A national postal operator is mechanising its parcel depots. Sorters there lift boxes of up to 30 kg from conveyors on to pallets for two shifts a day, and back injuries are the main cause of sick leave. The operator will buy six-axis industrial robot arms under a framework tender, about 300 a year.

The arms must fit the depots' existing pedestals, grippers and control cabinets. The vacuum grippers' hoses snag on boxes when they hang outside, so they must pass through the middle of the wrist. Depot fitters move the arms by fork truck. They must be able to renew motors and leads with the arm standing. The halls are full of cardboard dust, and water splashes about when the floors are washed.

The maker runs a mid-sized machine works with turning, milling, gear cutting, sheet metal, welding and painting. It buys from foundries, forges, moulders, extruders, hardeners and catalogue suppliers.

| Need | Target or limit |
|---|---|
| Payload | 30 kg, centred 150 mm ahead of the tool face and up to 100 mm off its axis |
| Reach, base axis to wrist centre | 1831 mm |
| Speed, base and lower arm / elbow / forearm roll and wrist bend / tool turn | 180 / 230 / 300 / 500 deg/s |
| Turn at the base | full circle, with a mechanical stop at each end |
| Swing of the lower arm / roll of the forearm | 220 deg in all / ±180 deg |
| Hose bundle through the tool face | 45 mm |
| Repeatability (ISO 9283) | 0.1 mm |
| Mass, without cabinet | 375 kg at most |
| Size when moved standing | 2.0 m high, 1.0 m wide |
| Fork tines | 150 x 40 mm |
| Sealing (IEC 60529) | IP54 |
| Pedestal | four M16 on a 350 mm square |
| Gripper | seven M5 and a 5 mm pin on a 64 mm circle |
| Supply from cabinet | three-phase, 380 V |
| Factory cost, without cabinet | EUR 15,000 |

---

**1. What the box asks of each axis**

The load weighs 30 x 9.81 = 294 N. The tool face stands 95 mm from the wrist's centre, so the load hangs 245 mm ahead of it and 100 mm to the side. That is a lever of 265 mm, or 78 N m.

For the whole arm stretched out with 30 kg at the flange, I estimate 1525 N m at axis 2 and 482 N m at axis 3. With the load's centre pointed outward, 170 mm farther than the flange, each takes 50 N m more. These estimates are still to be tested.

| Axis | Holds, N m | Rated / peak, N m | Ratio | Top speed, deg/s | Motor, rpm |
|---|---|---|---|---|---|
| 1 | none, if level | 840 / 2100 | 110.25 | 210 | 3860 |
| 2 | 1575 | 1590 / 3975 | 125.21 | 210 | 4380 |
| 3 | 530 | 500 / 1250 | 101 | 265 | 4460 |
| 4 | about 87 | 111 / 300 | 86.5 | 331 | 4770 |
| 5 | about 104 | 105 / 280 | 83.9 | 341 | 4770 |
| 6 | 29 | 65 / 175 | 50.3 | 571 | 4790 |

Axis 5 also carries the reaction of axis 6, whose drive runs through it: 294 x (0.245 + 0.1) = 101 N m, and about 3 for the wrist itself. The motors may run at 5000 rpm, so the ratios can't rise much. At full stretch axis 3 is 30 N m over its rating, but those 500 N m are what reducer 3 may carry on average while it turns. It bears 1250 at starts and stops, and to stand still asks 530 / 101 = 5.2 N m of motor 3's 9.55. Its mean torque over the depots' working cycles must still be shown to stay under 500.

**2. Sharing out the reach**

The shoulder stands 60 mm ahead of axis 1. The lower arm is 875 mm long, and the forearm runs 870 mm forward on a 220 mm offset: 60 + 875 + √(870² + 220²) = 1832 mm. The lower arm hangs beside the turret, so it can swing down past the base. An arm above the turret, in its centre plane, would meet the turret instead.

**3. Keeping the wrist's middle open**

Drive shafts through the forearm's centre would fill the hose passage. Nested drive tubes round it would need large bearings at every layer. I put the wrist motors on top of the forearm and carry the wrist on one beam, also on top. The hoses leave the forearm under the beam and go straight into the flange, where 50 mm is clear.

At the beam's joint the load alone gives 294 N x 0.472 m = 139 N m. The upper and lower screws are 101 mm apart, so two M8 share about 1.4 kN.

Hollow strain-wave gears would be compact here, but three of them hurt the cost aim. Spur pairs and hypoid sets do the work with one size of 600 W motor for axes 4 to 6. The price is friction: the hypoid pairs of axes 4 and 5 pass on about 72% of the power. Axis 6 also turns when axis 5 does, which the controller makes up for.

**4. Cycloidal reducers where the arm is heavy**

Axes 1 to 3 use bought cycloidal reducers whose own main bearings carry the links, which saves separate large bearings. Axis 1 needs a hollow one for the leads, so its motor stands 140 mm aside and drives through spur gears. Its bearings are bought for 4400 N m of tilting. The peak of axis 2 asks about 4100 N m, without the arm's push on the shoulder, 0.25 m above them, as it speeds up. That must be added before release, and the peak cut in the drive if the sum passes 4400.

Axis 4 runs in a crossed roller bearing. At axis 3's peak its rollers see about 2 x 1250 / 0.12 = 21 kN, against a static rating of 50.9 kN.

**5. Iron below, aluminium above**

Base, turret, skirt and lower arm are ductile iron. Aluminium has about 40% of iron's stiffness and 38% of its weight, so an equally stiff lower arm would save almost nothing and need thick walls. With the whole 3975 N m on its waist, a box of 158 x 94 mm with walls near 8 mm and sloping sides sees about 33 MPa.

From the elbow outward the castings are A356. Each kilogram at the elbow costs axis 2 9.81 x 0.875 = 8.6 N m, and only about 15 N m is spare.

**6. More than a full turn, with a real stop**

A fixed stop and a fixed pin would lose their own width from the circle. The turret's pin therefore meets a dog that swings 29 degrees each way, which allows -188 to +176 degrees. The pin is annealed 304 stainless, 22 x 34 mm. It bends to take up a full-speed crash and is then renewed.

**7. Twelve leads through moving joints**

The leads are torsion cable for 360 degrees a metre.

- Axis 1: 188 degrees over 0.77 m, 244 a metre.
- Axis 2: 155 degrees over 0.47 m, 330 a metre.
- Axis 4: 200 degrees over 0.58 m, 345 a metre.

Axis 3 turns 308 degrees, and there is no room for that much twist. Its leads lie flat in a casing, where their bend rolls between a drum and the outer wall. The casing's halves slide off sideways after one screw each, so the leads are renewed with the elbow in place.

**8. Dust, water and grease**

Lip seals close the outputs, 2 mm gaskets close the sheet lids, sealant closes the covers, and slit rubber plugs close the lead holes. Thirteen screw plugs serve the grease rooms.

**9. Making 300 a year**

- Large housings: sand castings with cores, then milled. Die-casting tools would not pay back at this volume.
- Sheet lids, panel, motor plate and clamps: laser-cut sheet, bent where needed.
- Fork brackets: 12.7 mm S355, cut and bent, one M16 each.
- Spur gears: 16MnCr5, turned, hobbed and hardened.
- Spindle, hub, tubes and flange: turned steel.
- Lead casing: moulded ABS. Hose guide: printed ASA.
- Bought: six servos with brakes and absolute encoders, three reducers, three lapped hypoid sets, bearings, seals and connectors.

One pilot, bearing or dowel centres each joint. Any further pin stands in a slot or is a diamond pin, so two locations never fight.

**10. Assembly and service**

1. Press the cable tube into the base and fit the dog.
2. Build reducer 1 and skirt under the turret, lower it on, and screw the carrier from below.
3. Fit motor 1, reducer 2, motor 2 and the lower arm.
4. Build the elbow with reducer 3 and axis 4, and hang it on the arm. Lay the leads, close the casing, and fit motors 4 and 3.
5. Slide the wrist motors into the forearm on their plate, and screw the forearm to its spindle.
6. Build wrist and beam, shim the meshes, and join the beam to the forearm.
7. Clamp the leads, fit lids and panel, grease, set the zeros with gauge pins, and bolt on the fork brackets.

Motors 1 to 4 come off from outside. Motors 5 and 6 need the beam off first. A link's brake goes with its motor, so the service manual has the box set down, and all that lies beyond the axis slung or propped against falling and rolling, before motor 2, 3 or 4 or the beam is unscrewed.

**11. Check against the brief**

| Target | Verdict |
|---|---|
| Payload | To be tested. Axes 3, 4 and 6 hold it standing still at full stretch; axis 3's mean torque at work must still be shown to stay under 500 N m. Axes 2 and 5 have only about 1% in hand on estimated masses, so the parts are to be weighed and both axes tested |
| Reach | Met, 1832 mm |
| Speeds | Met for each axis alone. Axes 5 and 6 turning so that their speeds add are limited to about 596 deg/s together |
| Base turn and stops | Met, 364 deg; the crash is to be tested |
| Lower arm / forearm roll | Lower arm: 255 deg if the pedestals leave it room below the base, so their size must be asked of the operator / roll: met, ±200 deg |
| Hose bundle | Met at the tool face, 50 mm clear; in the forearm's 72 mm rear bore, which it shares with four leads, to be tested |
| Repeatability | To be tested. The last gear pair's 0.03 mm of backlash is 0.07 mm at 100 mm off the axis; the play of the spur and hypoid pairs must be added to it |
| Mass | Met, 337 kg |
| Size when moved | Met, 1.80 m high and 0.88 m wide over the brackets |
| Fork tines | Met, windows 172 x 45 mm |
| IP54 | To be tested |
| Pedestal, gripper | Met, four 18 mm holes on a 350 mm square; seven M5 and a 5 mm pin hole on a 64 mm circle |
| Supply | Met: the large motors are wound for at most 325 V of back-EMF |
| Existing cabinets | Open: the operator must say whether their drives, encoder inputs and plugs suit these motors |
| Two shifts a day | Not shown; the life of reducers, wrist gears, bearings and twisting leads must be worked out for the depots' cycles |
| Renewal with the arm standing | To be tested; the brakes are in the motors, so a link must be slung or propped before its motor comes off. The base's lead clamp is screwed from below, over the pedestal: it must prove reachable through the panel's opening, or be turned round |
| Cost | Not costed; quotes and shop hours must be summed against the EUR 15,000 before release. Hypoid wrist gears, shared motor sizes and plain sheet lids serve it |

Other weak spots: swung forward to -158 degrees the lower arm would meet the base plate, so the controller stops it at -155 degrees. Only axis 1 has a mechanical stop. The leads of axes 2 and 4 work close to their twist limit.

design.py (build123d, millimetres) builds the pieces and their assembly, and ends with product, the parts list, where each made piece names the folder of its shop programs. Its other words: bodies: what moves as one, the first standing still; joins: how the copies of a body hold; joints: a tree, each at 0 in the pose drawn; stops: copies that meet at the end of a range; couples: gears, screws, belts and cables; followers: pushed along until they touch; cables: drawn only; order: each copy with the way it comes from, and how far; show: about six seconds of the product at work; stands: false if it is held, hung or bolted down; mounted: what a wall, door or bench holds; pushed: stays until it is moved on; carries: the load of its use; yearly: how many are made in a year; spec: the ratings, loads, sizes and flows of such a product; drives: what moves each axis; tools: tool points with their payload. Part 1 of 5:

FILE: design.py
"""Six-axis hollow-wrist robot, 30 kg, 1831 mm. Axis 1 is z, the arm points to -x, motors 2 and 3 point to -y."""
import functools
import math
from typing import NamedTuple

from build123d import *


# Axes
SHOULDER_X, SHOULDER_Z = -60, 555
LOWER_ARM, ELBOW_OFFSET, FOREARM, FLANGE_X = 875, 220, 870, -95
ELBOW_Z = SHOULDER_Z + LOWER_ARM
WRIST_X, WRIST_Z = SHOULDER_X - FOREARM, ELBOW_Z + ELBOW_OFFSET

# Shop sizes
STOCK = 3  # on the machined faces of castings
SLIP = 0.04  # off the diameter of a shaft or pilot that is slid in
SEAT_PLAY = 0.02  # on the seats of the screwed crossed roller bearings
CARRIER_PLAY = 0.1  # on the seats of the reducers' carriers, which are circled with an end mill and centre no gear
NIP = 0.1  # a bearing's ring stands this proud of its seat, so that its cover clamps it
SHIM, RING_SHIM = 1, 0.46  # nominal; the packs are picked at assembly to set meshes and preloads
LEAD_IN = 0.8
DOWEL, LARGE_DOWEL, WRIST_DOWEL, DOWEL_PRESS = 6, 10, 5, 0.02
# One pilot or dowel centres each joint. A further pin only clocks: it stands in a slot that points at the centre, or is a diamond pin whose lands look across that line
SLOT_PLAY, SLOT_TRAVEL, DIAMOND_PLAY, DIAMOND_LAND = 0.05, 0.8, 0.04, 1.4
ZERO_PIN, ZERO_DEPTH = 4, 6  # each axis has two reamed holes that line up at its zero, for a gauge's pins
BACKLASH, LEAST_BACKLASH = 0.04, 0.07  # off each gear's teeth: a share of the module, and in mm
PITCH = {3: 0.5, 4: 0.7, 5: 0.8, 6: 1, 8: 1.25, 10: 1.5, 12: 1.75, 16: 2}
PLUG_D, PLUG_PITCH, PLUG_LENGTH = 8, 1, 8  # DIN 906 taper plug
TAP_DRILL = {3: 2.5, 4: 3.3, 5: 4.2, 6: 5, 8: 6.8, 10: 8.5, 12: 10.2, 16: 14}
CLEARANCE = {3: 3.4, 4: 4.5, 5: 5.5, 6: 6.6, 8: 9, 10: 11, 12: 13.5, 16: 17.5}
HEAD = {3: 5.5, 4: 7, 5: 8.5, 6: 10, 8: 13, 10: 16, 12: 18, 16: 24}  # ISO 4762
KEY = {14: (5, 2.3), 17: (5, 2.3), 22: (6, 2.8), 25: (8, 3.3)}  # DIN 6885, by shaft: width, depth in the hub
KEY_HEIGHT, KEY_LENGTH = {17: 5, 25: 7}, {17: 12, 25: 16}
DRILL_POINT = 140


class Motor(NamedTuple):
    """An AC servo with brake and absolute encoder, on a standard square flange."""
    frame: float
    length: float
    flange: float
    pilot: float
    circle: float
    screw: int
    shaft: int
    shaft_length: float
    rear_plugs: bool = False


MOTOR_13 = Motor(130, 244, 12, 110, 145, 8, 22, 55)  # axes 1 and 3
MOTOR_2 = MOTOR_13._replace(length=280)
MOTOR_456 = Motor(60, 155, 7, 50, 70, 5, 14, 30)
MOTOR_56 = MOTOR_456._replace(rear_plugs=True)  # they slide into the forearm on their plate


class Reducer(NamedTuple):
    """A two-stage cycloidal reducer with its own main bearings; heights count from the seat of the case's flange."""
    ratio: float
    flange_d: float
    flange_t: float
    body_d: float
    pilot: float
    top: float
    carrier_d: float
    face: float
    case_screws: tuple  # count, circle, thread, first angle
    carrier_screws: tuple
    input_d: float
    input_end: float


REDUCER_1 = Reducer(36.75, 260, 25, 222, 10, 74, 190, 83, (8, 242, 12, 52.5), (12, 160, 12, 15), 84, 16)
REDUCER_2 = Reducer(125.21, 250, 25, 202, 42, 50, 176, 62, (12, 228, 10, 15), (10, 140, 12, 72), 44, 62)
REDUCER_3 = Reducer(101, 170, 14, 136, 34, 26, 116, 36, (12, 154, 8, 15), (8, 88, 10, 67.5), 40, 84)


class Gear(NamedTuple):
    module: float
    teeth: int
    face: float

    @property
    def tip_d(self):
        return self.module * (self.teeth + 2)

    @property
    def backlash(self):
        return max(BACKLASH * self.module, LEAST_BACKLASH)


def centres(a, b):
    return a.module * (a.teeth + b.teeth) / 2


PINION_1, CENTRE_GEAR = Gear(2.5, 28, 24), Gear(2.5, 84, 22)
PINION_4, WHEEL_4 = Gear(1.25, 23, 13), Gear(1.25, 78, 12)
PINION_5, WHEEL_5 = Gear(1, 18, 13), Gear(1, 53, 12)
WRIST_PINION, WRIST_WHEEL = Gear(1, 28, 13), Gear(1, 44, 12)  # of axis 6
MITRE, MITRE_TOE, MITRE_D = Gear(4, 22, 10), 34.5, 91
MITRE_R = MITRE.module * MITRE.teeth / 2
MITRE_TIP, MITRE_ROOT, MITRE_FLANK = 0.9, 1.18, 0.8  # in modules: addendum, dedendum, depth of the involute
MITRE_BACKLASH = 0.03  # of the pair, 2.4 arcmin at the tool; a gear maker laps the hardened pair together, which is left out
HYPOID_4, HYPOID_5, HYPOID_6 = 51 / 2, 57 / 2, 32  # ratios; at these offsets the pinions of axes 4 and 5 have leads of 5 and 6 degrees, and pass on 72% of the power

# Base
PLATE_X, PLATE_Y, PLATE_T, FOOT, RELIEF, FOOT_BLEND = 205, 202, 26, 102, 10, 10
ANCHOR, ANCHOR_D = 175, 18  # M16 anchor bolts
CONE_R, CONE_TOP_R, CONE_TOP, NECK_R, BASE_TOP, BASE_WALL = 198, 138, 226, 120, 262, 12
BASE_CEILING, BASE_MOUTH, BASE_LID_D, BASE_LID_Z, BASE_LID_T = 236, 304, 340, 12, 2.66
BRIDGE_X, BRIDGE_Z = 137, 60  # a bar across the box, under which the harness is clamped
BOX_X, BOX_Y, BOX_EAVES, BOX_RIDGE_Y, BOX_TOP = 225, 105, 175, 58, 226
PANEL_Z, PANEL_W, PANEL_H, PANEL_T, GASKET_T, PANEL_RIM = 108, 196, 140, 4.76, 2, 16
SQUEEZED = 0.8 * GASKET_T  # every flat gasket is squeezed by a fifth
DOG_X, DOG_Z, DOG_SWING, DOG_PIVOT, DOG_SEAT, DOG_RECESS = 200, 204, 29, 20, 16, 30
DOG_LENGTH, DOG_T, DOG_HIGH, DOG_BOSS = 92, 18, 36, 23.8  # its round nose reaches past the stop pin's track, so the pin swings it over from wherever it was left
DOG_NOTCH_X, DOG_NOTCH_Y = DOG_X - DOG_LENGTH - 3, 20  # the nose passes through this notch in the neck
BUFFER_D, BUFFER_LENGTH, BUFFER_AT = 12, 24, (-74, 12)  # through the dog's nose; it lands on the walls of the recess
BRACKET_Z, BRACKET_T, BRACKET_BEND, BRACKET_K = 28, 12.7, 13, 0.43
BRACKET_IN, BRACKET_TOE, BRACKET_OUT, BRACKET_Y0, BRACKET_Y1 = 85, 100, 156, 168, 442
BRACKET_SCREW = (130, 188)
# The brackets are cut by laser, so their edges are square and only deburred
HOOP_Y0, HOOP_TOP, HOOP_BAR, HOOP_SILL = 228, 133, 21, 67

# Turret
SKIRT_R, SKIRT_BORE_R, SKIRT_Z, TURRET_Z = 150, 132, 264, 340
LUG_R, LUG_W, LUG_T = 218, 14, 18
SKIRT_SCREW_R = 141
# The pin that meets the dog is annealed bar, wide along its track. It yields at 2.5 kN m, takes up the arm's 1.8 kJ in a bend of 42 degrees, and is then renewed
STOP_R, STOP_ANGLE, STOP_T, STOP_W, STOP_CORNER, STOP_PRESS = 134, 186, 22, 34, 10, 0.06
STOP_HELD, STOP_RELIEF, STOP_FREE = 45, 10, 35  # in the skirt; of that, in the wider mouth where it bends; below the skirt
DOME_TOP, DECK_Z, GEAR_ROOM_TOP = 434, 418, 394
MOTOR_1_ANGLE, MOTOR_1_Z, MOTOR_1_R = -30, 444, centres(PINION_1, CENTRE_GEAR)
CENTRE_GEAR_Z = 368
TUBE_D, TUBE_BORE, TUBE_TOP = 60, 54, DECK_Z - 1  # guards the harness in axis 1
TUBE_CAP_T, TUBE_CAP_SCREWS = 9.53, [(-54, -8), (54, -8)]  # turns with the turret, and holds the leads clear of the tube
BARREL_R, RIM_Y, MOTOR_2_Y, DISH_Y, NECK_Y, BARREL_Y = 135, 20, 38, 46, 128, 163
REDUCER_2_Y = 110
TUNNEL, TUNNEL_D = (56, 447), 46  # x, z of the harness's way to the lower arm
STAY_AT, STAY_T, STAY_BEND, STAY_REACH, STAY_HIGH = (26, 152, 378), 4.76, 6, 60, 72  # the harness bracket, in the sector that the lower arm never sweeps
STAY_FOOT, STAY_SCREWS = 42, [(-30, -20), (-30, 20)]

# Lower arm, from axis 2
ARM_ROWS = [(0, 175, 273, 137), (120, 175, 275, 117), (265, 173, 269, 95), (450, 154, 247, 81), (635, 121, 215, 79), (730, 101, 196, 82), (800, 88, 178, 85), (875, 84, 166, 86)]  # z, y of both faces, half width
ARM_ROOM_ROWS = [(40, 112, 198, 261), (130, 106, 184, 262), (265, 87, 181, 260), (450, 73.5, 162, 239), (635, 71.5, 129, 207), (730, 74.5, 109, 186), (790, 73, 98, 160), (850, 62, 94, 150)]  # z, half width, y from and to
ARM_RIDGE = 34
FOOT_R, FOOT_Y, FOOT_BOSS_Y, FOOT_FLOOR_Y, FOOT_OUT_Y, FOOT_POCKET_R = 138, 174, 166, 188, 277, 94
HEAD_R, HEAD_Y, HEAD_BOSS_Y, HEAD_FLOOR_Y, HEAD_OUT_Y, HEAD_POCKET_R = 88, 82, 48, 72, 170, 56
LID_T, LID_RIM, GROMMET_HOLE = 3.04, 16, 54  # the motors' plugs pass the hole
DRUM_R, DRUM_SLOT = 66, (-136, 64)  # the harness leaves the arm by a slot (first angle, arc) and winds on this drum
# Over axis 3 the leads lie side by side in a casing on the elbow. Their bend rolls between the drum and the casing's wall, from LOOP_FROM to 3 degrees short of LOOP_TO
LOOP_R, LOOP_FROM, LOOP_TO, LOOP_WIDE, LOOP_FLOOR, LOOP_WALL = 157, -53, 50, 29, 1.9, 3
LOOP_RING_R, LOOP_EAR, LOOP_PLUG_T, LOOP_DRAFT, FELT_T = 81, 5.7, 12, 1, 4
LOOP_LEAN, SPLIT_GAP, LOOP_FILLET = 4, 0.2, LOOP_WALL / 2  # the split and the spout's mouth lean, as the mould's halves shut there
STUD_D, STUD_SHOULDER, STUD_THREAD, STUD_LENGTH = 8, 4, 6, 9  # DIN 923

# Elbow, from axis 3
ELBOW_FRONT, ELBOW_REAR, ELBOW_BOTTOM, ELBOW_NEAR, ELBOW_FAR = -90, 124, -114, -88, 45
MOTOR_3_Y, POCKET_Y = -77, -68
REDUCER_3_Y = 18
HUB_R, HUB_NOSE_R, HUB_FRONT, HUB_REAR, HUB_FLAT = 113, 84, -91, 76, 93
BEARING_4, BEARING_4_X, BEARING_4_CIRCLES, SPINDLE_SCREW = (80, 165, 22), -68, (97, 148), 5  # as sold, with ten holes for M5 in each ring
SPINDLE_D, SPINDLE_BORE, SPINDLE_X, RING_4_WEB = 110, 72, -97, 8
SLANT = 16
PAD_4, COVER_4, MOTOR_4_PAD, BOSS_4 = 105, 128, 136, 157  # from axis 4, along the slant
PINION_4_AT, MOTOR_4_ANGLE = (-13, 15), 252
PINION_4_CUPS = (90, 146)  # the backs of its bearings' outer rings
GEAR_COVER = [(-52, 101, 12), (-90, 30, 14), (-87, -86, 14), (-46, -104, 14), (-10, -102, 14), (52, -44, 14), (68, -10, 14), (47, 71, 12)]

# Forearm and wrist, from the wrist's centre
TUBE_R, FOREARM_BORE_R, FOREARM_WALL_Y, FOREARM_WALL, MOUTH_RIM_X = 72, 59, 62.5, 6, 330
JOINT_X, FOREARM_END, LIP_X, LIP_Z, BEAM_TOP = 227, 777, 206, 29, 149
SEAM_X, SEAM_Z, SEAM_SLOPE = 246, 119, 7.2
COVER_X0, COVER_X1, COVER_TOP, COVER_FALL, COVER_WALL = 256, 752, 146, 8, 4
COVER_SCREWS, COVER_SCREW_Y, COVER_LIP = (24, 134, 263, 386), 66.5, 10  # along the seam
FLOOR_Z, FOREARM_CLAMP_X, FLOOR_HOLE_X, FLOOR_HOLE = 39, 512, 600, 40
SHAFT_5_Y, SHAFT_6_Y, SHAFT_Z, MOTOR_5_Y, SPACER_T = 28, -24, 107, 30.5, 36  # motor 5 stands back from the plate on a spacer
MOTOR_5_Z = SHAFT_Z - math.sqrt(centres(PINION_5, WHEEL_5) ** 2 - (MOTOR_5_Y - SHAFT_5_Y) ** 2)
MOTOR_6_Z = SHAFT_Z - math.sqrt(centres(WRIST_PINION, WRIST_WHEEL) ** 2 - (MOTOR_5_Y + SHAFT_6_Y) ** 2)
MOTOR_PLATE_T, GEAR_FLOOR_X, FAR_BEARING_X, RETAINER_T = 7.94, 198, 68, 4.76
TIP_R, BEAM_UNDER, TIP_SEAM_Z, TIP_SLOPE, TIP_COVER_T, TIP_CROWN = 84, 57, 108, 15, 15, 12
BEAM_PARTING = 86
BEAM_ROWS = [(0, 82, 58, 106), (50, 76, 58, 123), (76, 73, 59, 133), (104, 71.5, 68, 140), (150, 71.5, 68, 146), (182, 71.5, 52, 148), (214, 71.5, 51, 148.5)]  # x, half width, z from and to
BEARING_5, BEARING_5_Z, BEARING_5_CIRCLES = (55, 120, 15), 67, (65, 105)
BODY_R, BODY_FLAT, BODY_TOP, BODY_REAR, HUB_TOP, HUB_NECK = 62, 60.5, 48, -27, 55, 75
CAP_X, CAP_FRONT = -71, -86
CAP_SIDES = [(62, -29), (62, 29), (32, 55), (-32, 55), (-62, 29), (-62, -29), (-32, -55), (32, -55)]
BEARING_6, BEARING_6_X = (70, 100, 13), -65
FLANGE_D, FLANGE_BORE, FLANGE_CIRCLE = 75, 54, 64
RING_5_WEB, RING_5_LUG, LUG_PLAY = 91, 8, 0.12  # the eight screws of ring 5 carry the torque of axis 5 by friction; four lugs in its bore stand in slots of the hub, and take a crash
RING_6_Z, MITRE_SQUARE = 85, 19  # the hypoid ring of axis 6 is pressed on four ground flats of the mitre shaft
GUIDE_W, GUIDE_T, GUIDE_R = 72, 5, 60


class Taper(NamedTuple):
    """A taper roller bearing to ISO 355."""
    bore: float
    outside: float
    width: float
    front: float  # from the outer ring's back to the inner ring's small face
    cup: float  # the outer ring's width
    track: float  # its least radius
    angle: float


B32004, B32005, B32205 = Taper(20, 42, 15, 0, 12, 16.4, 14), Taper(25, 47, 15, 0, 11.5, 18.7, 16), Taper(25, 52, 19.25, 1.25, 15, 18.8, 21.25)
HK2516, B6805, B6816 = (25, 32, 16), (25, 37, 7), (80, 100, 10)  # bore, outside, width
SEAL_1, SEAL_4, SEAL_4_REAR, SEAL_WRIST, SEAL_CAP, SEAL_6 = (60, 80, 8), (110, 130, 12), (80, 100, 10), (75, 90, 8), (75, 90, 6), (55, 63, 5)


# ---------------------------------------------------------------- sketches and features

def plane(origin, normal, x_dir=None):
    return Plane(origin, x_dir=x_dir or ((0, 1, 0) if abs(normal[0]) == 1 else (1, 0, 0)), z_dir=normal)


def level(z, way=1, x=0, y=0):
    return plane((x, y, z), (0, 0, way))


def across(y, way=1, x=0, z=0):
    return plane((x, y, z), (0, way, 0))


def along(x, way=1, y=0, z=0):
    return plane((x, y, z), (way, 0, 0))


def moved(on, x=0, y=0, z=0, turn=0, flip=False):
    """The plane shifted in its own axes, then turned about its normal or turned over."""
    return Plane(on.location * Pos(x, y, z) * Rot(0, 0, turn) * Rot(180 * flip, 0, 0))


def radial(on, point, centre=(0, 0)):
    """The plane moved to a point, with its x away from the centre."""
    return moved(on, *point, turn=math.degrees(math.atan2(point[1] - centre[1], point[0] - centre[0])))


def polar(r, angle):
    return r * math.cos(math.radians(angle)), r * math.sin(math.radians(angle))


def circle_of(count, d, first=0):
    return [polar(d / 2, first + 360 * k / count) for k in range(count)]


def four(x, y):
    return [(x, y), (-x, y), (-x, -y), (x, -y)]


def outline(corners):
    """A face through corners (x, y) or (x, y, radius)."""
    with BuildSketch() as sketch:
        Polygon(*[c[:2] for c in corners], align=None)
        for x, y, radius in (c for c in corners if len(c) == 3):
            fillet(sketch.vertices().sort_by_distance((x, y, 0))[0], radius)
    return sketch.sketch


def oblong(x0, x1, y0, y1, radius=0):
    return [(x, y, radius) if radius else (x, y) for x, y in ((x0, y0), (x1, y0), (x1, y1), (x0, y1))]


def cut_square(side, corner):
    """A square with its corners cut off."""
    a, b = side / 2, side / 2 - corner
    return [(a, -b), (a, b), (b, a), (-b, a), (-a, b), (-a, -b), (-b, -a), (b, -a)]


def prism(on, corners, start, end, mode=Mode.ADD, taper=0):
    """The outline extruded between two heights above the plane."""
    extrude(on.offset(start) * outline(corners), abs(end - start), dir=on.z_dir * math.copysign(1, end - start), taper=taper, mode=mode)


def lathe(on, profile, mode=Mode.ADD, arc=360):
    """The half section (radius, height) revolved about the plane's normal."""
    revolve(Plane(on.origin, x_dir=on.x_dir, z_dir=-on.y_dir) * outline(profile), Axis(on.origin, on.z_dir), arc, mode=mode)


def rod(on, d, start, end, mode=Mode.ADD):
    lathe(on, oblong(0, d / 2, start, end), mode)


def blend(builder, radius):
    """Rounds the edges that the last feature made."""
    fillet(builder.edges(Select.NEW), radius)


def round_off(builder, radius, *points):
    """Rounds the edges whose middles lie at these points, one after the other."""
    for point in points:
        fillet(min(builder.edges(), key=lambda edge: (edge.position_at(0.5) - Vector(point)).length), radius)


SIDE = Plane.XZ  # sketches in x and z; heights count toward -y
END = Plane.YZ  # sketches in y and z; heights count toward +x


class Holes(NamedTuple):
    """Like holes that go in against the plane's normal. kind: clear, tap or ream. head: a counterbore's diameter and depth, or a countersink's diameter."""
    on: Plane
    points: list
    d: float
    depth: float
    kind: str = "clear"
    through: bool = True
    head: tuple = ()
    way: float = 0  # how deep the drill goes, if not by the usual run-out: a grease way goes on behind its thread
    fine: float = 0  # the pitch of a fine thread

    @property
    def pitch(self):
        return self.fine or PITCH.get(self.d, 0.5)

    @property
    def drill(self):
        return {"clear": self.d, "tap": self.d - self.fine if self.fine else TAP_DRILL.get(self.d), "ream": round(self.d) - (0.2 if self.d < 13 else 0.5)}[self.kind]

    @property
    def drill_depth(self):
        return self.way or self.depth + (0 if self.through else {"clear": 0, "tap": 3 * self.pitch, "ream": 1.5}[self.kind])

    @property
    def point(self):
        return self.drill / 2 / math.tan(math.radians(DRILL_POINT / 2))

    def solids(self):
        r, sunk = self.d / 2, self.head[1] if len(self.head) == 2 else 0
        top = [(self.head[0] / 2, 0), (self.head[0] / 2, -sunk), (r, -sunk)] if sunk else [(self.head[0] / 2, 0), (r, r - self.head[0] / 2)] if self.head else [(r, 0)]
        pilot = [(self.drill / 2, -self.depth), (self.drill / 2, -self.drill_depth)] if self.drill_depth > self.depth else []
        with BuildPart() as hole:
            lathe(Plane.XY, [(0, 0), *top, (r, -self.depth), *pilot, (0, -self.drill_depth - (0 if self.through else self.point))])
        return [self.on.location * Pos(*p) * hole.part for p in self.points]


def tapped(on, points, size, depth, through=False):
    return Holes(on, points, size, depth, "tap", through)


def cleared(on, points, size, depth, sunk=0):
    return Holes(on, points, CLEARANCE[size], depth, head=(HEAD[size] + (0.5 if size < 5 else 1), sunk) if sunk else ())


def grease_way(on, point, way):
    return Holes(on, [point], PLUG_D, PLUG_LENGTH + 3, "tap", False, way=way, fine=PLUG_PITCH)


def reamed(on, points, d, depth, through=False):
    return Holes(on, points, d, depth, "ream", through)


def dowel_holes(on, points, d, length, pressed=False):
    """Each takes half of a dowel."""
    return reamed(on, points, d - DOWEL_PRESS * pressed, length / 2 + (0.2 if pressed else 1))


def to_floor(cut):
    """Reamed as deep as it is drilled, as in a drill jig."""
    return cut._replace(way=cut.depth)


def zero_hole(on, through=0):
    return to_floor(reamed(on, [(0, 0)], ZERO_PIN, through or ZERO_DEPTH, bool(through)))


class Pocket(NamedTuple):
    """A milled rectangle with round corners, from `above` over the plane to `depth` under it; with no depth it only faces."""
    on: Plane
    width: float
    height: float
    radius: float
    depth: float = 0
    above: float = STOCK + 1
    lead_in: float = 0

    def solids(self):
        with BuildPart() as room:
            if self.width == self.height == 2 * self.radius:
                r, c = self.radius, self.lead_in
                mouth = [(r, -c), (r + c, 0), (r, 0)] if c else []
                lathe(self.on, [(0, -self.depth), (r, -self.depth), *mouth, *([(r, self.above)] if self.above or not c else []), (0, self.above)])
            else:
                prism(self.on, oblong(-self.width / 2, self.width / 2, -self.height / 2, self.height / 2, self.radius), -self.depth, self.above)
        return [room.part]


def seat(on, d, depth, lead_in=LEAD_IN):
    return Pocket(on, d, d, d / 2, depth, 1, lead_in)


def spot_face(on, d, above=STOCK + 1):
    return Pocket(on, d, d, d / 2, 0, above)


def clocking_slot(on, d, depth, point, centre=(0, 0)):
    return Pocket(radial(on, point, centre), d + SLOT_TRAVEL, d + SLOT_PLAY, 0.42 * d, depth, 1)


def keyseat(shaft, middle):
    """For a DIN 6885 A key, toward +x."""
    width, in_hub = KEY[shaft]
    return Pocket(along(shaft / 2, z=middle), width, KEY_LENGTH[shaft] + 0.1, width / 2 - 0.01, KEY_HEIGHT[shaft] - in_hub + 0.3, 1)


def machine(cuts):
    for cut in cuts.values():
        add(cut.solids(), mode=Mode.SUBTRACT)


class Round(NamedTuple):
    """A turned piece: outside and bore as steps (diameter, from, to) that rise along z. Every outer corner is chamfered."""
    outside: list
    bore: list = []
    chamfer: float = 0.5

    def side(self, steps, way):
        """The steps as a line of (radius, z); way is 1 outside and -1 in the bore."""
        line = []
        for k, (d, start, end) in enumerate(steps):
            for z, near, inward in ((start, k - 1, 1), (end, k + 1, -1)):
                rise = way * (d - steps[near][0]) / 2 if 0 <= near < len(steps) else 9
                c = min(self.chamfer, rise / 2)
                line += [(d / 2 - way * c, z), (d / 2, z + inward * c)][::inward] if rise > 0 else [(d / 2, z)]
        return line

    def profile(self):
        outer = self.side(self.outside, 1)
        return outer + (self.side(self.bore, -1)[::-1] or [(0, outer[-1][1]), (0, outer[0][1])])


def turned(shape, cuts=None):
    with BuildPart() as piece:
        lathe(Plane.XY, shape.profile())
        machine(cuts or {})
    return piece.part


def keyway(shaft, start, end, mode=Mode.SUBTRACT):
    """The hub's keyway toward +x, or with Mode.ADD the key that stands in it."""
    width, deep = KEY[shaft]
    half, top = (width / 2, deep) if mode == Mode.SUBTRACT else (width / 2 - 0.01, deep - 0.3)
    prism(Plane.XY, oblong(0, shaft / 2 + top, -half, half), start, end, mode)


def flank(module, teeth, tip, backlash, root=1.25, nose=0.35):
    """One side of a 20 degree tooth gap about +x, as the hob's rack generates it: points of the root fillet and of the involute."""
    r, angle, rho = module * teeth / 2, math.radians(20), nose * module
    deep = root * module - rho
    centre = math.pi * module / 4 + backlash / 2 - deep * math.tan(angle) - rho / math.cos(angle)

    def generated(x, y, normal):
        slide = -y / math.tan(normal)
        return polar(math.hypot(slide, r + y), math.degrees((x - slide) / r + math.atan2(slide, r + y)))

    fillet_points = [generated(centre + rho * math.cos(a), -deep - rho * math.sin(a), a) for a in (math.radians(v) for v in (90, 60, 42, 29, 20))]
    low = -deep - rho * math.sin(angle)
    high = math.sin(angle) * (math.sqrt((r + tip * module) ** 2 - (r * math.cos(angle)) ** 2) - r * math.sin(angle))
    heights = [low + (high - low) * k / 5 for k in range(6)]
    return fillet_points, [generated(math.pi * module / 4 + backlash / 2 + y * math.tan(angle), y, angle) for y in heights]


def cut_teeth(gear, start, end):
    root, involute = flank(gear.module, gear.teeth, 1.2, gear.backlash)
    other = lambda points: [(x, -y) for x, y in points]
    with BuildSketch(Plane.XY.offset(start)) as gap:
        with BuildLine():
            for side in (root, involute, other(root), other(involute)):
                Spline(*side)
            Line(root[0], other(root)[0])
            Line(involute[-1], other(involute)[-1])
        make_face()
    extrude([face.rotate(Axis.Z, 360 * k / gear.teeth) for k in range(gear.teeth) for face in gap.sketch.faces()], end - start, dir=(0, 0, 1), mode=Mode.SUBTRACT)


def motor_holes(motor):
    return circle_of(4, motor.circle, 45)


def screw_circle(screws):
    count, d, _, first = screws
    return circle_of(count, d, first)


def dowel_place(screws):
    """Between the first two screws of a circle."""
    count, d, _, first = screws
    return [polar(d / 2, first + 180 / count)]


def mirrored(points):
    """The same holes, as seen from the other side."""
    return [(x, -y) for x, y in points]


def both_sides(half):
    """An outline from its half on one side of the x axis."""
    return half + [(c[0], -c[1], *c[2:]) for c in half[::-1]]


# ---------------------------------------------------------------- base

CLAMP_SCREWS, LARGE_DOWEL_LENGTH, WRIST_DOWEL_LENGTH = [(-28, 0), (28, 0)], 24, 12
PANEL = along(BOX_X, z=PANEL_Z)
PANEL_SCREWS = [(y, z * (PANEL_H - PANEL_RIM) / 2) for y in (-60, 0, 60) for z in (-1, 1)] + [(y * (PANEL_W - PANEL_RIM) / 2, 0) for y in (-1, 1)]
BOX_SIDE = [(BOX_Y + 2, RELIEF), (BOX_Y - 1, BOX_EAVES, 8), (BOX_RIDGE_Y, BOX_TOP, 8)]
BOX_END = BOX_SIDE + [(-c[0], *c[1:]) for c in BOX_SIDE[::-1]]
DOG_SWUNG = moved(level(0, x=DOG_X), turn=-DOG_SWING)
DOG_WALL = [tuple(DOG_SWUNG.from_local_coords((-s, BUFFER_LENGTH / 2 - 0.3)))[:2] for s in (DOG_RECESS + 1, DOG_LENGTH + 4)]  # the buffer lands on it
BASE_SEAT = TURRET_Z - REDUCER_1.face
BASE_LID_SCREWS, BASE_EARTH = circle_of(12, BASE_LID_D - 16, 15), (0, -50)
BASE_CLAMP = moved(level(BRIDGE_Z, -1, BRIDGE_X), turn=90)
BASE_CUTS = {
    "top face": spot_face(level(BASE_TOP), 2 * NECK_R + 30),
    "reducer seat": seat(level(BASE_TOP), REDUCER_1.carrier_d + CARRIER_PLAY, BASE_TOP - BASE_SEAT),
    "carrier holes": cleared(level(BASE_SEAT), mirrored(screw_circle(REDUCER_1.carrier_screws)), 12, BASE_SEAT - BASE_CEILING + STOCK),
    "carrier dowel": dowel_holes(level(BASE_SEAT), mirrored(dowel_place(REDUCER_1.carrier_screws)), LARGE_DOWEL, LARGE_DOWEL_LENGTH),
    "tube seat": seat(level(BASE_SEAT), TUBE_D, BASE_SEAT - BASE_CEILING + STOCK + 1),
    **{f"bracket pad {k}": Pocket(level(BRACKET_Z, x=x, y=y), 54, 46, 12) for k, (x, y) in enumerate(four(BRACKET_SCREW[0] + 2, BRACKET_SCREW[1] - 2), 1)},
    "bracket threads": tapped(level(BRACKET_Z), four(*BRACKET_SCREW), 16, BRACKET_Z + STOCK, True),
    "anchor holes": Holes(level(PLATE_T), four(ANCHOR, ANCHOR), ANCHOR_D, PLATE_T + STOCK, head=(ANCHOR_D + 1,)),
    "dog seat": spot_face(level(DOG_Z, x=DOG_X), 44),
    "pivot seat": seat(level(DOG_Z, x=DOG_X), DOG_PIVOT, DOG_SEAT, 0.5),
    "dog thread": tapped(level(DOG_Z - DOG_SEAT), [(DOG_X, 0)], 16, DOG_Z - DOG_SEAT - PANEL_Z - PANEL_H / 2 + PANEL_RIM, True),
    "zero hole": zero_hole(across(NECK_R - 0.5, z=BASE_TOP - 14)),
    **{f"foot {k}": Pocket(level(0, -1, x, y), 130, 124, 26) for k, (x, y) in enumerate(four(152, 149), 1)},
    "ceiling": spot_face(level(BASE_CEILING, -1), 184),
    "earth thread": tapped(level(BASE_CEILING, -1), [BASE_EARTH], 4, 7),
    "clamp threads": tapped(BASE_CLAMP, CLAMP_SCREWS, 5, 10),
    "lid seat": spot_face(level(BASE_LID_Z, -1), BASE_LID_D + 4, BASE_LID_Z + STOCK + 1),
    "lid threads": tapped(level(BASE_LID_Z, -1), BASE_LID_SCREWS, 5, 8),
    "panel face": Pocket(along(BOX_X, z=BOX_TOP / 2), 2 * BOX_Y + 40, BOX_TOP + 30, 26),
    "panel threads": tapped(PANEL, PANEL_SCREWS, 5, 10),
}


@functools.cache
def base_body():
    with BuildPart() as body:
        prism(Plane.XY, oblong(-PLATE_X, PLATE_X, -PLATE_Y, PLATE_Y, 32), PLATE_T, -STOCK, taper=1.5)
        for y in (-145, 145):  # datum pads
            prism(Plane.XY, oblong(-PLATE_X - 8, -PLATE_X + 20, y - 14, y + 14, 3), PLATE_T, 4, taper=1.5)
        for x, y in ((FOOT, 300), (300, FOOT)):  # relief between the feet
            prism(Plane.XY, oblong(-x, x, -y, y), -STOCK, RELIEF, Mode.SUBTRACT, taper=20)
        lathe(Plane.XY, [(0, RELIEF), (CONE_R + 2, RELIEF), (CONE_R + 2, PLATE_T + 3), (CONE_R - 3, PLATE_T + 7, 6), (CONE_TOP_R, CONE_TOP, 6), (NECK_R, CONE_TOP + 1, 4), (NECK_R - 1, BASE_TOP + STOCK), (0, BASE_TOP + STOCK)])
        for side in (-1, 1):  # flats that let the forks pass
            prism(END, [(side * c[0], *c[1:]) for c in ((220, PLATE_T), (166, PLATE_T, FOOT_BLEND), (CONE_TOP_R - 1, CONE_TOP), (220, CONE_TOP))], -120, 120, Mode.SUBTRACT)
        prism(END, BOX_END, 60, BOX_X + STOCK)  # connector box
        blend(body, 5)
        prism(Plane.XY, both_sides([(BOX_X + 20, DOG_WALL[0][1]), (*DOG_WALL[0], 5), (*DOG_WALL[1], 8), (DOG_NOTCH_X, DOG_NOTCH_Y, 20)]), DOG_Z - 2, BASE_TOP + STOCK + 1, Mode.SUBTRACT, taper=-2)  # the dog's recess
        rod(level(DOG_Z - 2, x=DOG_X), 36, -1, 2 + STOCK)
        for x, y in four(BRACKET_SCREW[0] + 2, BRACKET_SCREW[1] - 3):
            prism(Plane.XY, oblong(x - 17, x + 17, y - 15, y + 15, 8), PLATE_T - 1, BRACKET_Z + STOCK, taper=5)
    return body.part


@functools.cache
def base_room():
    with BuildPart() as room:
        lathe(Plane.XY, [(0, -20), (BASE_MOUTH / 2, -20), (BASE_MOUTH / 2, PLATE_T), (CONE_R - BASE_WALL - 3, PLATE_T, 4), (CONE_TOP_R - 3, DOG_Z - 12, 12), (99, DOG_Z + 4, 12), (95, BASE_CEILING + 2), (90, BASE_CEILING + 2), (86, BASE_CEILING - STOCK), (TUBE_D / 2 - STOCK, BASE_CEILING - STOCK), (TUBE_D / 2 - STOCK, BASE_TOP + 25), (0, BASE_TOP + 25)])
        for side in (-1, 1):
            prism(END, [(side * y, z) for y, z in ((220, -21), (154, -21), (154, PLATE_T), (CONE_TOP_R - BASE_WALL - 1, CONE_TOP), (220, CONE_TOP))], -200, 200, Mode.SUBTRACT)
        prism(END, oblong(-BOX_Y + BASE_WALL, BOX_Y - BASE_WALL, 30, BOX_EAVES + 6, 16), 0, BOX_X - BASE_WALL - 4)
        prism(PANEL, oblong(-PANEL_W / 2 + PANEL_RIM, PANEL_W / 2 - PANEL_RIM, -PANEL_H / 2 + PANEL_RIM, PANEL_H / 2 - PANEL_RIM, 8), -30, 25)
        prism(Plane.XY, oblong(DOG_X - 18, BOX_X + 30, -18, 18, 12), PANEL_Z + PANEL_H / 2 - PANEL_RIM, DOG_Z, Mode.SUBTRACT)  # boss under the dog's pivot
        prism(Plane.XY, oblong(DOG_NOTCH_X - 10, DOG_X - 50, -64, 64, 12), BOX_EAVES + 6, BASE_CEILING + 4, Mode.SUBTRACT)  # wall behind the dog's notch
        prism(SIDE, oblong(BRIDGE_X - 10, BRIDGE_X + 10, BRIDGE_Z, BRIDGE_Z + 16, 2), -BOX_Y - 20, BOX_Y + 20, Mode.SUBTRACT)
    return room.part


def machined(body, room, cuts):
    with BuildPart() as piece:
        add(body)
        add(room, mode=Mode.SUBTRACT)
        machine(cuts)
    return piece.part


def make_base():
    return machined(base_body(), base_room(), BASE_CUTS)


# ---------------------------------------------------------------- turret

SKIRT_SCREWS, SKIRT_DOWELS = circle_of(6, 2 * SKIRT_SCREW_R, 10), circle_of(2, 2 * SKIRT_SCREW_R, 25)
STOP_AT = moved(level(SKIRT_Z, 1, *polar(STOP_R, STOP_ANGLE)), turn=STOP_ANGLE)
SKIRT_CUTS = {
    "top face": spot_face(level(TURRET_Z), 2 * SKIRT_R + 30),
    "bottom face": spot_face(level(SKIRT_Z, -1), 2 * SKIRT_R + 30),
    "lug face": Pocket(level(SKIRT_Z, -1, y=-SKIRT_R - 35), 84, 90, 26),
    "screw holes": cleared(level(SKIRT_Z, -1), SKIRT_SCREWS, 8, TURRET_Z - SKIRT_Z, 9),
    "stop mouth": Pocket(moved(STOP_AT, flip=True), STOP_T + 2, STOP_W + 14, STOP_CORNER, STOP_RELIEF, 1),
    "stop seat": Pocket(moved(STOP_AT, z=STOP_RELIEF, flip=True), STOP_T, STOP_W, STOP_CORNER, STOP_HELD - STOP_RELIEF, 1),
    "dowel hole": dowel_holes(level(TURRET_Z), SKIRT_DOWELS[:1], LARGE_DOWEL, LARGE_DOWEL_LENGTH),
    "dowel slot": clocking_slot(level(TURRET_Z), LARGE_DOWEL, LARGE_DOWEL_LENGTH / 2 + 1, SKIRT_DOWELS[1]),
    "zero hole": zero_hole(across(SKIRT_R + 3, z=SKIRT_Z + 4.5)),
}


@functools.cache
def skirt_body():
    low = SKIRT_Z - STOCK
    with BuildPart() as body:
        lathe(Plane.XY, [(0, low), (SKIRT_R + 3, low), (SKIRT_R + 2.8, SKIRT_Z + 7), (SKIRT_R + 1.2, SKIRT_Z + 9), (SKIRT_R, TURRET_Z + STOCK), (0, TURRET_Z + STOCK)])
        prism(Plane.XY, [(-30, -SKIRT_R + 8), (-30, -SKIRT_R - 12, 4), (-LUG_W / 2 - 2, -SKIRT_R - 14, 8), (-LUG_W / 2, -LUG_R, 3), (LUG_W / 2, -LUG_R, 3), (LUG_W / 2 + 2, -SKIRT_R - 14, 8), (30, -SKIRT_R - 12, 4), (30, -SKIRT_R + 8)], low, SKIRT_Z + LUG_T, taper=2)  # pointer lug
    return body.part


@functools.cache
def skirt_room():
    with BuildPart() as room:
        lathe(Plane.XY, [(0, SKIRT_Z - STOCK), (SKIRT_BORE_R - 1.5, SKIRT_Z - STOCK), (SKIRT_BORE_R + 0.5, TURRET_Z + STOCK), (0, TURRET_Z + STOCK)])
        for half, top in ((40, STOP_HELD - 10), (22.5, STOP_HELD + 4)):  # the stop pin's boss, which narrows beside the reducer's screws
            prism(STOP_AT, oblong(-20, 20, -half, half, 19), -STOCK, top, Mode.SUBTRACT, taper=1.5)
    return room.part


def make_skirt():
    return machined(skirt_body(), skirt_room(), SKIRT_CUTS)


AXIS_2 = across(0, 1, SHOULDER_X, SHOULDER_Z)
MOTOR_1_AT = moved(level(MOTOR_1_Z, 1, *polar(MOTOR_1_R, MOTOR_1_ANGLE)), turn=MOTOR_1_ANGLE)
MOTOR_2_AT = moved(AXIS_2, z=MOTOR_2_Y, flip=True)
REDUCER_1_AT, REDUCER_2_AT = level(TURRET_Z, -1), AXIS_2.offset(REDUCER_2_Y)
REDUCER_2_BACK = REDUCER_2_Y - REDUCER_2.pilot - 5  # the floor of its grease room
STAY = across(STAY_AT[1], 1, STAY_AT[0], STAY_AT[2])
ZERO_2, ZERO_2_Y = BARREL_R + 14, 102
MOTOR_1_PAD, BARREL_LIP_R = [(x, y, 8) for x, y in cut_square(140, 16)], BARREL_R - 3
MOTOR_PAD, PAD_ROOT, PAD_DRAFT = cut_square(136, 13), 12, 3  # of motors 2 and 3; the outline lies at its root
TURRET_CUTS = {
    "bottom face": spot_face(REDUCER_1_AT, 2 * SKIRT_R + 30),
    "reducer 1 seat": seat(REDUCER_1_AT, REDUCER_1.body_d, REDUCER_1.pilot + 4),
    "bearing seat": seat(level(GEAR_ROOM_TOP, -1), B6816[1], B6816[2] + 1),
    "bearing relief": seat(level(GEAR_ROOM_TOP + B6816[2] + 1, -1), 94, 1, 0),
    "seal seat": seat(level(GEAR_ROOM_TOP + B6816[2] + 2, -1), SEAL_1[1], SEAL_1[2]),
    "reducer 1 threads": tapped(REDUCER_1_AT, screw_circle(REDUCER_1.case_screws), 12, 23),
    "skirt threads": tapped(REDUCER_1_AT, SKIRT_SCREWS, 8, 16),
    "dowel holes": dowel_holes(REDUCER_1_AT, dowel_place(REDUCER_1.case_screws), LARGE_DOWEL, LARGE_DOWEL_LENGTH),
    "skirt dowels": dowel_holes(REDUCER_1_AT, mirrored(SKIRT_DOWELS), LARGE_DOWEL, LARGE_DOWEL_LENGTH, True),
    "cap threads": tapped(level(DECK_Z), TUBE_CAP_SCREWS, 5, 12),
    "motor 1 face": spot_face(MOTOR_1_AT, 186),
    "motor 1 seat": seat(MOTOR_1_AT, MOTOR_13.pilot, 8),
    "motor 1 threads": tapped(MOTOR_1_AT, motor_holes(MOTOR_13), 8, 16),
    "motor 2 face": spot_face(MOTOR_2_AT, 194),
    "motor 2 seat": seat(MOTOR_2_AT, MOTOR_2.pilot, REDUCER_2_BACK - MOTOR_2_Y),
    "motor 2 threads": tapped(MOTOR_2_AT, motor_holes(MOTOR_2), 8, 16),
    "barrel face": spot_face(AXIS_2.offset(BARREL_Y), 2 * BARREL_R + 20),
    "flange room": seat(AXIS_2.offset(BARREL_Y), REDUCER_2.flange_d + 2, BARREL_Y - REDUCER_2_Y),
    "reducer 2 seat": seat(REDUCER_2_AT, REDUCER_2.body_d, 14),
    "reducer 2 threads": tapped(REDUCER_2_AT, screw_circle(REDUCER_2.case_screws), 10, 19),
    "reducer 2 dowel": dowel_holes(REDUCER_2_AT, dowel_place(REDUCER_2.case_screws), LARGE_DOWEL, LARGE_DOWEL_LENGTH),
    "bracket pad": Pocket(moved(STAY, -STAY_FOOT / 2), STAY_FOOT + 16, STAY_HIGH + 12, 8),
    "bracket threads": tapped(STAY, STAY_SCREWS, 6, 13),
    "zero hole": zero_hole(moved(AXIS_2, 0, -ZERO_2, ZERO_2_Y + 13), 26),
    "grease 1 in": grease_way(plane((*polar(SKIRT_R + 1, 15), 372), (*polar(1, 15), 0), (0, 0, 1)), (0, 0), 42),
    "grease 1 out": grease_way(level(DECK_Z), (-30, -62), DECK_Z - GEAR_ROOM_TOP + 2),
    "grease 2 in": grease_way(moved(AXIS_2, z=DISH_Y, flip=True), (45, -80), REDUCER_2_BACK - DISH_Y + 2),
    "grease 2 out": grease_way(level(SHOULDER_Z + BARREL_R), (SHOULDER_X, 68), 35)._replace(depth=19, head=(17, 8)),
}

@functools.cache
def turret_body():
    front = SHOULDER_X - BARREL_R
    plan = [(front, NECK_Y, 16), (front, -62, 130), (-70, -150, 40), (130, -20, 40), (130, NECK_Y, 40)]
    with BuildPart() as neck:  # flares from the dome to the barrel
        loft([Plane.XY.offset(z) * outline([(x * f, y * f, r * f + more) for x, y, r in plan]) for z, f, more in ((343, 0.7, 24), (385, 0.86, 12), (420, 0.965, 3), (452, 1, 0))])
        prism(Plane.XY, plan, 452, 700)
        prism(SIDE, [(-230, 330), (150, 330), (150, 395), (SHOULDER_X + 128, SHOULDER_Z + 40), (SHOULDER_X + 70, SHOULDER_Z + 112), (SHOULDER_X - 62, SHOULDER_Z + 114), (SHOULDER_X - 114, SHOULDER_Z + 76, 110), (front - 0.5, SHOULDER_Z + 24, 90), (front - 1, SHOULDER_Z - 30), (-230, SHOULDER_Z - 30)], -200, 200, Mode.INTERSECT)
        prism(END, [(200, 330), (200, 700), (112, 700), (10, 540, 300), (-78, 408, 120), (-165, 365), (-165, 330)], -250, 250, Mode.INTERSECT)  # the wing's edge
        prism(Plane.XY, oblong(-20, 170, -170, RIM_Y + 4), DOME_TOP - 10, 700, Mode.SUBTRACT)  # room for motor 1
    with BuildPart() as body:
        lathe(Plane.XY, [(0, TURRET_Z - STOCK), (SKIRT_R, TURRET_Z - STOCK), (SKIRT_R + 1, 392, 50), (SKIRT_R - 22, DOME_TOP, 12), (0, DOME_TOP)])
        add(neck.part)
        lathe(AXIS_2, [(0, RIM_Y), (BARREL_R - 9, RIM_Y, 4), (BARREL_R - 1, 90, 60), (BARREL_R - 1, NECK_Y - 2), (BARREL_LIP_R, NECK_Y + 1), (BARREL_LIP_R, BARREL_Y + STOCK), (0, BARREL_Y + STOCK)])
        lathe(AXIS_2, [(0, -180), (BARREL_R - 10, -180), (BARREL_R - 15, RIM_Y), (BARREL_R - 19, RIM_Y + 8), (BARREL_R - 27, RIM_Y + 10), (BARREL_R - 29, DISH_Y, 4), (0, DISH_Y)], Mode.SUBTRACT)  # motor 2's dish
        prism(Plane.XY, [(SHOULDER_X + 45, RIM_Y - 1), (SHOULDER_X + 210, RIM_Y - 1), (SHOULDER_X + 210, RIM_Y + 78)], DOME_TOP + 0.5, 700, Mode.SUBTRACT)  # the rim falls away at the rear
        prism(MOTOR_2_AT, MOTOR_PAD, -PAD_ROOT, STOCK, taper=PAD_DRAFT)
        blend(body, 4)
        prism(Plane.XY, [(-88, RIM_Y - 2), (-88, -92, 85), (88, -92, 85), (88, RIM_Y - 2), (48, RIM_Y - 2), (22, 42, 20), (-22, 42, 20), (-48, RIM_Y - 2)], DECK_Z, 470, Mode.SUBTRACT)  # deck
        prism(MOTOR_1_AT, MOTOR_1_PAD, -45, STOCK)
        lathe(MOTOR_1_AT, [(0, TURRET_Z - MOTOR_1_Z + 8), (54, TURRET_Z - MOTOR_1_Z + 8, 8), (60, -44), (0, -44)])  # round the pinion
        blend(body, 6)
        for x, y, top in ((0, ZERO_2_Y, BARREL_R + 20), (50, 70, BARREL_R + 6)):  # zero marks of axis 2
            prism(level(SHOULDER_Z, 1, SHOULDER_X + x, y), oblong(-14, 14, -13, 13, 5), BARREL_R - 26, top, taper=2)
            blend(body, 4)
        round_off(body, 5, (-192, -22, 492), (-63, -67, 418))  # the wing's edges and the deck's
        round_off(body, 4, (-149, -35, 473), (-181, 48, 600), (-75, -52, 434))
        prism(STAY, oblong(-STAY_FOOT - 2, -4, -STAY_HIGH / 2 + 4, STAY_HIGH / 2 - 4, 6), -28, STOCK, taper=2)  # pad of the harness bracket
    return body.part


@functools.cache
def turret_room():
    gear_r, pilot_r = REDUCER_1.body_d / 2, MOTOR_13.pilot / 2
    with BuildPart() as room:
        lathe(Plane.XY, [(0, TURRET_Z - 25), (gear_r - STOCK, TURRET_Z - 25), (gear_r - STOCK, TURRET_Z + 13), (gear_r + 1, TURRET_Z + 13), (gear_r + 1, GEAR_ROOM_TOP, 3), (TUBE_D / 2 + 3, GEAR_ROOM_TOP), (TUBE_D / 2 + 3, DECK_Z + 10), (0, DECK_Z + 10)])
        lathe(MOTOR_1_AT, [(0, -85), (43, -85, 4), (43, -20), (pilot_r - STOCK, -12), (pilot_r - STOCK, 25), (0, 25)])
        case_r, back = REDUCER_2.body_d / 2, REDUCER_2_BACK
        lathe(AXIS_2, [(0, 15), (pilot_r - STOCK, 15), (pilot_r - STOCK, back), (case_r + 2, back, 4), (case_r + 2, REDUCER_2_Y - 13), (case_r - STOCK, REDUCER_2_Y - 13), (case_r - STOCK, REDUCER_2_Y + STOCK),
                       (REDUCER_2.flange_d / 2 - 2, REDUCER_2_Y + STOCK), (REDUCER_2.flange_d / 2 - 2, BARREL_Y + 25), (0, BARREL_Y + 25)])
        rod(across(0, 1, *TUNNEL), TUNNEL_D, 15, NECK_Y + 25)
        prism(SIDE, [(-178, 474, 6), (-124, 434, 10), (-120, 398, 10), (-150, 394, 14), (-174, 430, 20)], -NECK_Y - 10, 30, taper=1.2)  # hollows in the neck
        prism(Plane.XY, oblong(-45, 30, 58, 96, 12), GEAR_ROOM_TOP - 4, GEAR_ROOM_TOP + 22, taper=4)
    return room.part


def make_turret():
    return machined(turret_body(), turret_room(), TURRET_CUTS)


# ---------------------------------------------------------------- lower arm

ARM_FOOT, ARM_HEAD = across(0), across(0, z=LOWER_ARM)
FOOT_SEAT, HEAD_SEAT = REDUCER_2_Y + REDUCER_2.face, REDUCER_3_Y + REDUCER_3.face
FOOT_LID_SCREWS, HEAD_LID_SCREWS = (circle_of(6, 2 * r + LID_RIM) for r in (FOOT_POCKET_R, HEAD_POCKET_R))
HEAD_CLAMP, ARM_EARTH = ARM_HEAD.offset(HEAD_FLOOR_Y + STOCK), moved(ARM_FOOT, 0, 30, FOOT_FLOOR_Y + 2 * STOCK)
ZERO_2_BLOCK, ZERO_3, ZERO_3_BOSS = NECK_Y + 3, ELBOW_BOTTOM - 3.5, 90
HEAD_LUG = [(-97, -8, 2), (-62, -82, 3), (-40, -76), (-60, -8)]  # it runs on along the loop casing
# The arm is too long for a boring spindle, so each dowel stands in a radial slot, milled in the same clamping as its seat, and only clocks
SLOT_RELIEF = 2


def dowel_slot(on, screws):
    return Pocket(moved(on, *dowel_place(screws)[0], flip=True), LARGE_DOWEL + SLOT_PLAY, LARGE_DOWEL + SLOT_RELIEF, 4.2, LARGE_DOWEL_LENGTH / 2 + 1, 1)


ARM_CUTS = {
    "foot boss": spot_face(moved(ARM_FOOT, z=FOOT_BOSS_Y, flip=True), 2 * FOOT_R),
    "foot seat": seat(moved(ARM_FOOT, z=FOOT_BOSS_Y, flip=True), REDUCER_2.carrier_d + CARRIER_PLAY, FOOT_SEAT - FOOT_BOSS_Y),
    "head boss": spot_face(moved(ARM_HEAD, z=HEAD_BOSS_Y, flip=True), 2 * DRUM_R + 4),
    "head seat": seat(moved(ARM_HEAD, z=HEAD_BOSS_Y, flip=True), REDUCER_3.carrier_d + CARRIER_PLAY, HEAD_SEAT - HEAD_BOSS_Y),
    "foot rim": spot_face(ARM_FOOT.offset(FOOT_OUT_Y), 2 * FOOT_R - 28),
    "foot holes": cleared(ARM_FOOT.offset(FOOT_FLOOR_Y + STOCK), screw_circle(REDUCER_2.carrier_screws), 12, FOOT_FLOOR_Y + STOCK - FOOT_SEAT, STOCK),
    "foot lid threads": tapped(ARM_FOOT.offset(FOOT_OUT_Y), FOOT_LID_SCREWS, 5, 9),
    "head rim": spot_face(ARM_HEAD.offset(HEAD_OUT_Y), 2 * HEAD_R - 28, 16),
    "head holes": cleared(ARM_HEAD.offset(HEAD_FLOOR_Y + STOCK), screw_circle(REDUCER_3.carrier_screws), 10, HEAD_FLOOR_Y + STOCK - HEAD_SEAT, STOCK),
    "head lid threads": tapped(ARM_HEAD.offset(HEAD_OUT_Y), HEAD_LID_SCREWS, 5, 9),
    "foot dowel slot": dowel_slot(ARM_FOOT.offset(FOOT_SEAT), REDUCER_2.carrier_screws),
    "head dowel slot": dowel_slot(ARM_HEAD.offset(HEAD_SEAT), REDUCER_3.carrier_screws),
    "foot zero hole": zero_hole(across(ZERO_2_BLOCK, -1, z=ZERO_2)),
    "head zero hole": zero_hole(across(ZERO_3_BOSS, -1, z=LOWER_ARM + ZERO_3)),
    "clamp threads": tapped(HEAD_CLAMP, CLAMP_SCREWS, 5, 10),
    "earth seat": spot_face(ARM_EARTH, 24),
    "earth thread": tapped(ARM_EARTH, [(0, 0)], 4, 7),
}


def between(rows, count=16):
    """Rows at even steps on a smooth curve through the given ones: a loft through uneven sections bulges."""
    rates = [[(v - u) / (b[0] - a[0]) for u, v in zip(a, b)] for a, b in zip(rows, rows[1:])]
    slopes = [rates[0], *([2 * p * q / (p + q) if p * q > 0 else 0 for p, q in zip(a, b)] for a, b in zip(rates, rates[1:])), rates[-1]]
    for step in range(count):
        z = rows[0][0] + (rows[-1][0] - rows[0][0]) * step / (count - 1)
        k = max(k for k in range(len(rows) - 1) if rows[k][0] <= z)
        h = rows[k + 1][0] - rows[k][0]
        t = (z - rows[k][0]) / h
        yield [(1 + 2 * t) * (1 - t) ** 2 * a + t * (1 - t) ** 2 * h * p + t * t * (3 - 2 * t) * b + t * t * (t - 1) * h * q for a, b, p, q in zip(rows[k], rows[k + 1], slopes[k], slopes[k + 1])]


def arm_section(z, y, out_y, half):
    """Flat on both faces, with a ridge along each side where the mould parts."""
    side = [(half - 7, y, 6), (half, y + ARM_RIDGE, 30), (half - 10, out_y, 14)]
    return Plane.XY.offset(z) * outline(side + [(-x, v, r) for x, v, r in side[::-1]])


@functools.cache
def arm_body():
    with BuildPart() as body:
        loft([arm_section(*row) for row in between(ARM_ROWS)])
        foot = [(FOOT_R - 10, FOOT_BOSS_Y - STOCK), (FOOT_R - 9, FOOT_Y), (FOOT_R - 6, FOOT_Y, 2)]
        head = [(DRUM_R - 0.7, HEAD_BOSS_Y - STOCK), (DRUM_R, HEAD_Y), (HEAD_R - 1, HEAD_Y)]
        for on, r, inner, y, out_y in ((ARM_FOOT, FOOT_R, foot, FOOT_Y, FOOT_OUT_Y), (ARM_HEAD, HEAD_R, head, HEAD_Y, HEAD_OUT_Y)):
            lathe(on, [(0, inner[0][1]), *inner, (r, y + ARM_RIDGE + 2, 30), (r - 10, out_y, 5), (r - 15.5, out_y), (r - 16, out_y + STOCK), (0, out_y + STOCK)])
        prism(SIDE, [(-38, 142), (38, 142), (38, 194, 6), (0, 201, 80), (-38, 194, 6)], -FOOT_Y - 6, -ZERO_2_BLOCK, taper=3)  # zero mark of axis 2
        blend(body, 6)
        prism(ARM_HEAD, HEAD_LUG, HEAD_Y, HEAD_Y + ARM_RIDGE)
        lathe(across(ZERO_3_BOSS, z=LOWER_ARM + ZERO_3), [(0, 0), (7, 0), (8, 12), (0, 12)])  # zero mark of axis 3
    return body.part


def arm_room_section(z, half, near, far):
    side = [(half - 5.5, near, 6), (half, near + ARM_RIDGE - 7, 25), (half - 8, far, 8)]
    return Plane.XY.offset(z) * outline(side + [(-x, y, r) for x, y, r in side[::-1]])


@functools.cache
def arm_room():
    with BuildPart() as room:
        loft([arm_room_section(*row) for row in between(ARM_ROOM_ROWS)])
        foot = [(FOOT_POCKET_R + 30, FOOT_FLOOR_Y + STOCK, 8)]
        head = [(HEAD_POCKET_R, HEAD_FLOOR_Y + STOCK, 2), (HEAD_POCKET_R, HEAD_Y + 10), (HEAD_POCKET_R + 18, HEAD_Y + 10, 8)]
        for on, r, floor, out_y in ((ARM_FOOT, FOOT_POCKET_R, foot, FOOT_OUT_Y), (ARM_HEAD, HEAD_POCKET_R, head, HEAD_OUT_Y)):
            lathe(on, [(0, floor[0][1]), *floor, (floor[-1][0] - 4, out_y - 15, 8), (r, out_y - 15), (r, out_y), (r - 2, out_y + 30), (0, out_y + 30)])
        lathe(moved(ARM_HEAD, turn=DRUM_SLOT[0]), oblong(HEAD_POCKET_R - 2.5, LOOP_RING_R - 1, HEAD_SEAT + 5, HEAD_Y + 24, 4), arc=DRUM_SLOT[1])
        prism(across(0, z=ZERO_2 + 23), oblong(-27, 27, -16, 16, 8), FOOT_FLOOR_Y, ZERO_2_BLOCK + 12, taper=3)  # hollows the zero mark
        rod(ARM_EARTH, 14, -2 * STOCK, STOCK, Mode.SUBTRACT)
    return room.part


def make_lower_arm():
    return machined(arm_body(), arm_room(), ARM_CUTS)


# ---------------------------------------------------------------- elbow

AXIS_3, AXIS_4 = across(0), along(0, z=ELBOW_OFFSET)
MOTOR_3_AT, REDUCER_3_AT = across(MOTOR_3_Y, -1), AXIS_3.offset(REDUCER_3_Y)
SLANTED = plane((0, 0, ELBOW_OFFSET), (0, *polar(-1, SLANT)))
PINION_4_AXIS = moved(SLANTED, *PINION_4_AT)
MOTOR_4_AT = moved(PINION_4_AXIS, *polar(centres(PINION_4, WHEEL_4), MOTOR_4_ANGLE), MOTOR_4_PAD)
HUB_NOSE, HUB_TAIL = moved(AXIS_4, z=HUB_FRONT, flip=True), AXIS_4.offset(HUB_REAR)
GEAR_COVER_SCREWS = [(-47, 84), (38, 61), (-78, 32), (-76, -79), (-8, -90), (44, -40)]
GEAR_COVER_DOWELS = [(-5, 77), (18, -62)]
BEARING_4_SCREWS, SPINDLE_SCREWS = circle_of(10, BEARING_4_CIRCLES[1]), circle_of(10, BEARING_4_CIRCLES[0])
STACK_SCREWS, FOREARM_SCREWS = SPINDLE_SCREWS[::5], SPINDLE_SCREWS[1:5] + SPINDLE_SCREWS[6:]  # two end in the spindle and hold the gear stack; eight go on into the forearm
SPINDLE_DOWEL = STACK_SCREWS[:1]
TAIL_LID_D, TAIL_LID_SCREWS = 184, circle_of(6, 175, 30)
ELBOW_CLAMP, CASING_AT, CASING_SCREWS = along(ELBOW_REAR - 1.5, y=-20), across(ELBOW_FAR), [(12, -112), (-36, -89)]
CASING_STUDS = [(36, 93), (-44, 93)]
ZERO_4_X, GREASE_4 = -54, (-18, -103)
MOTOR_3_WALL = 23
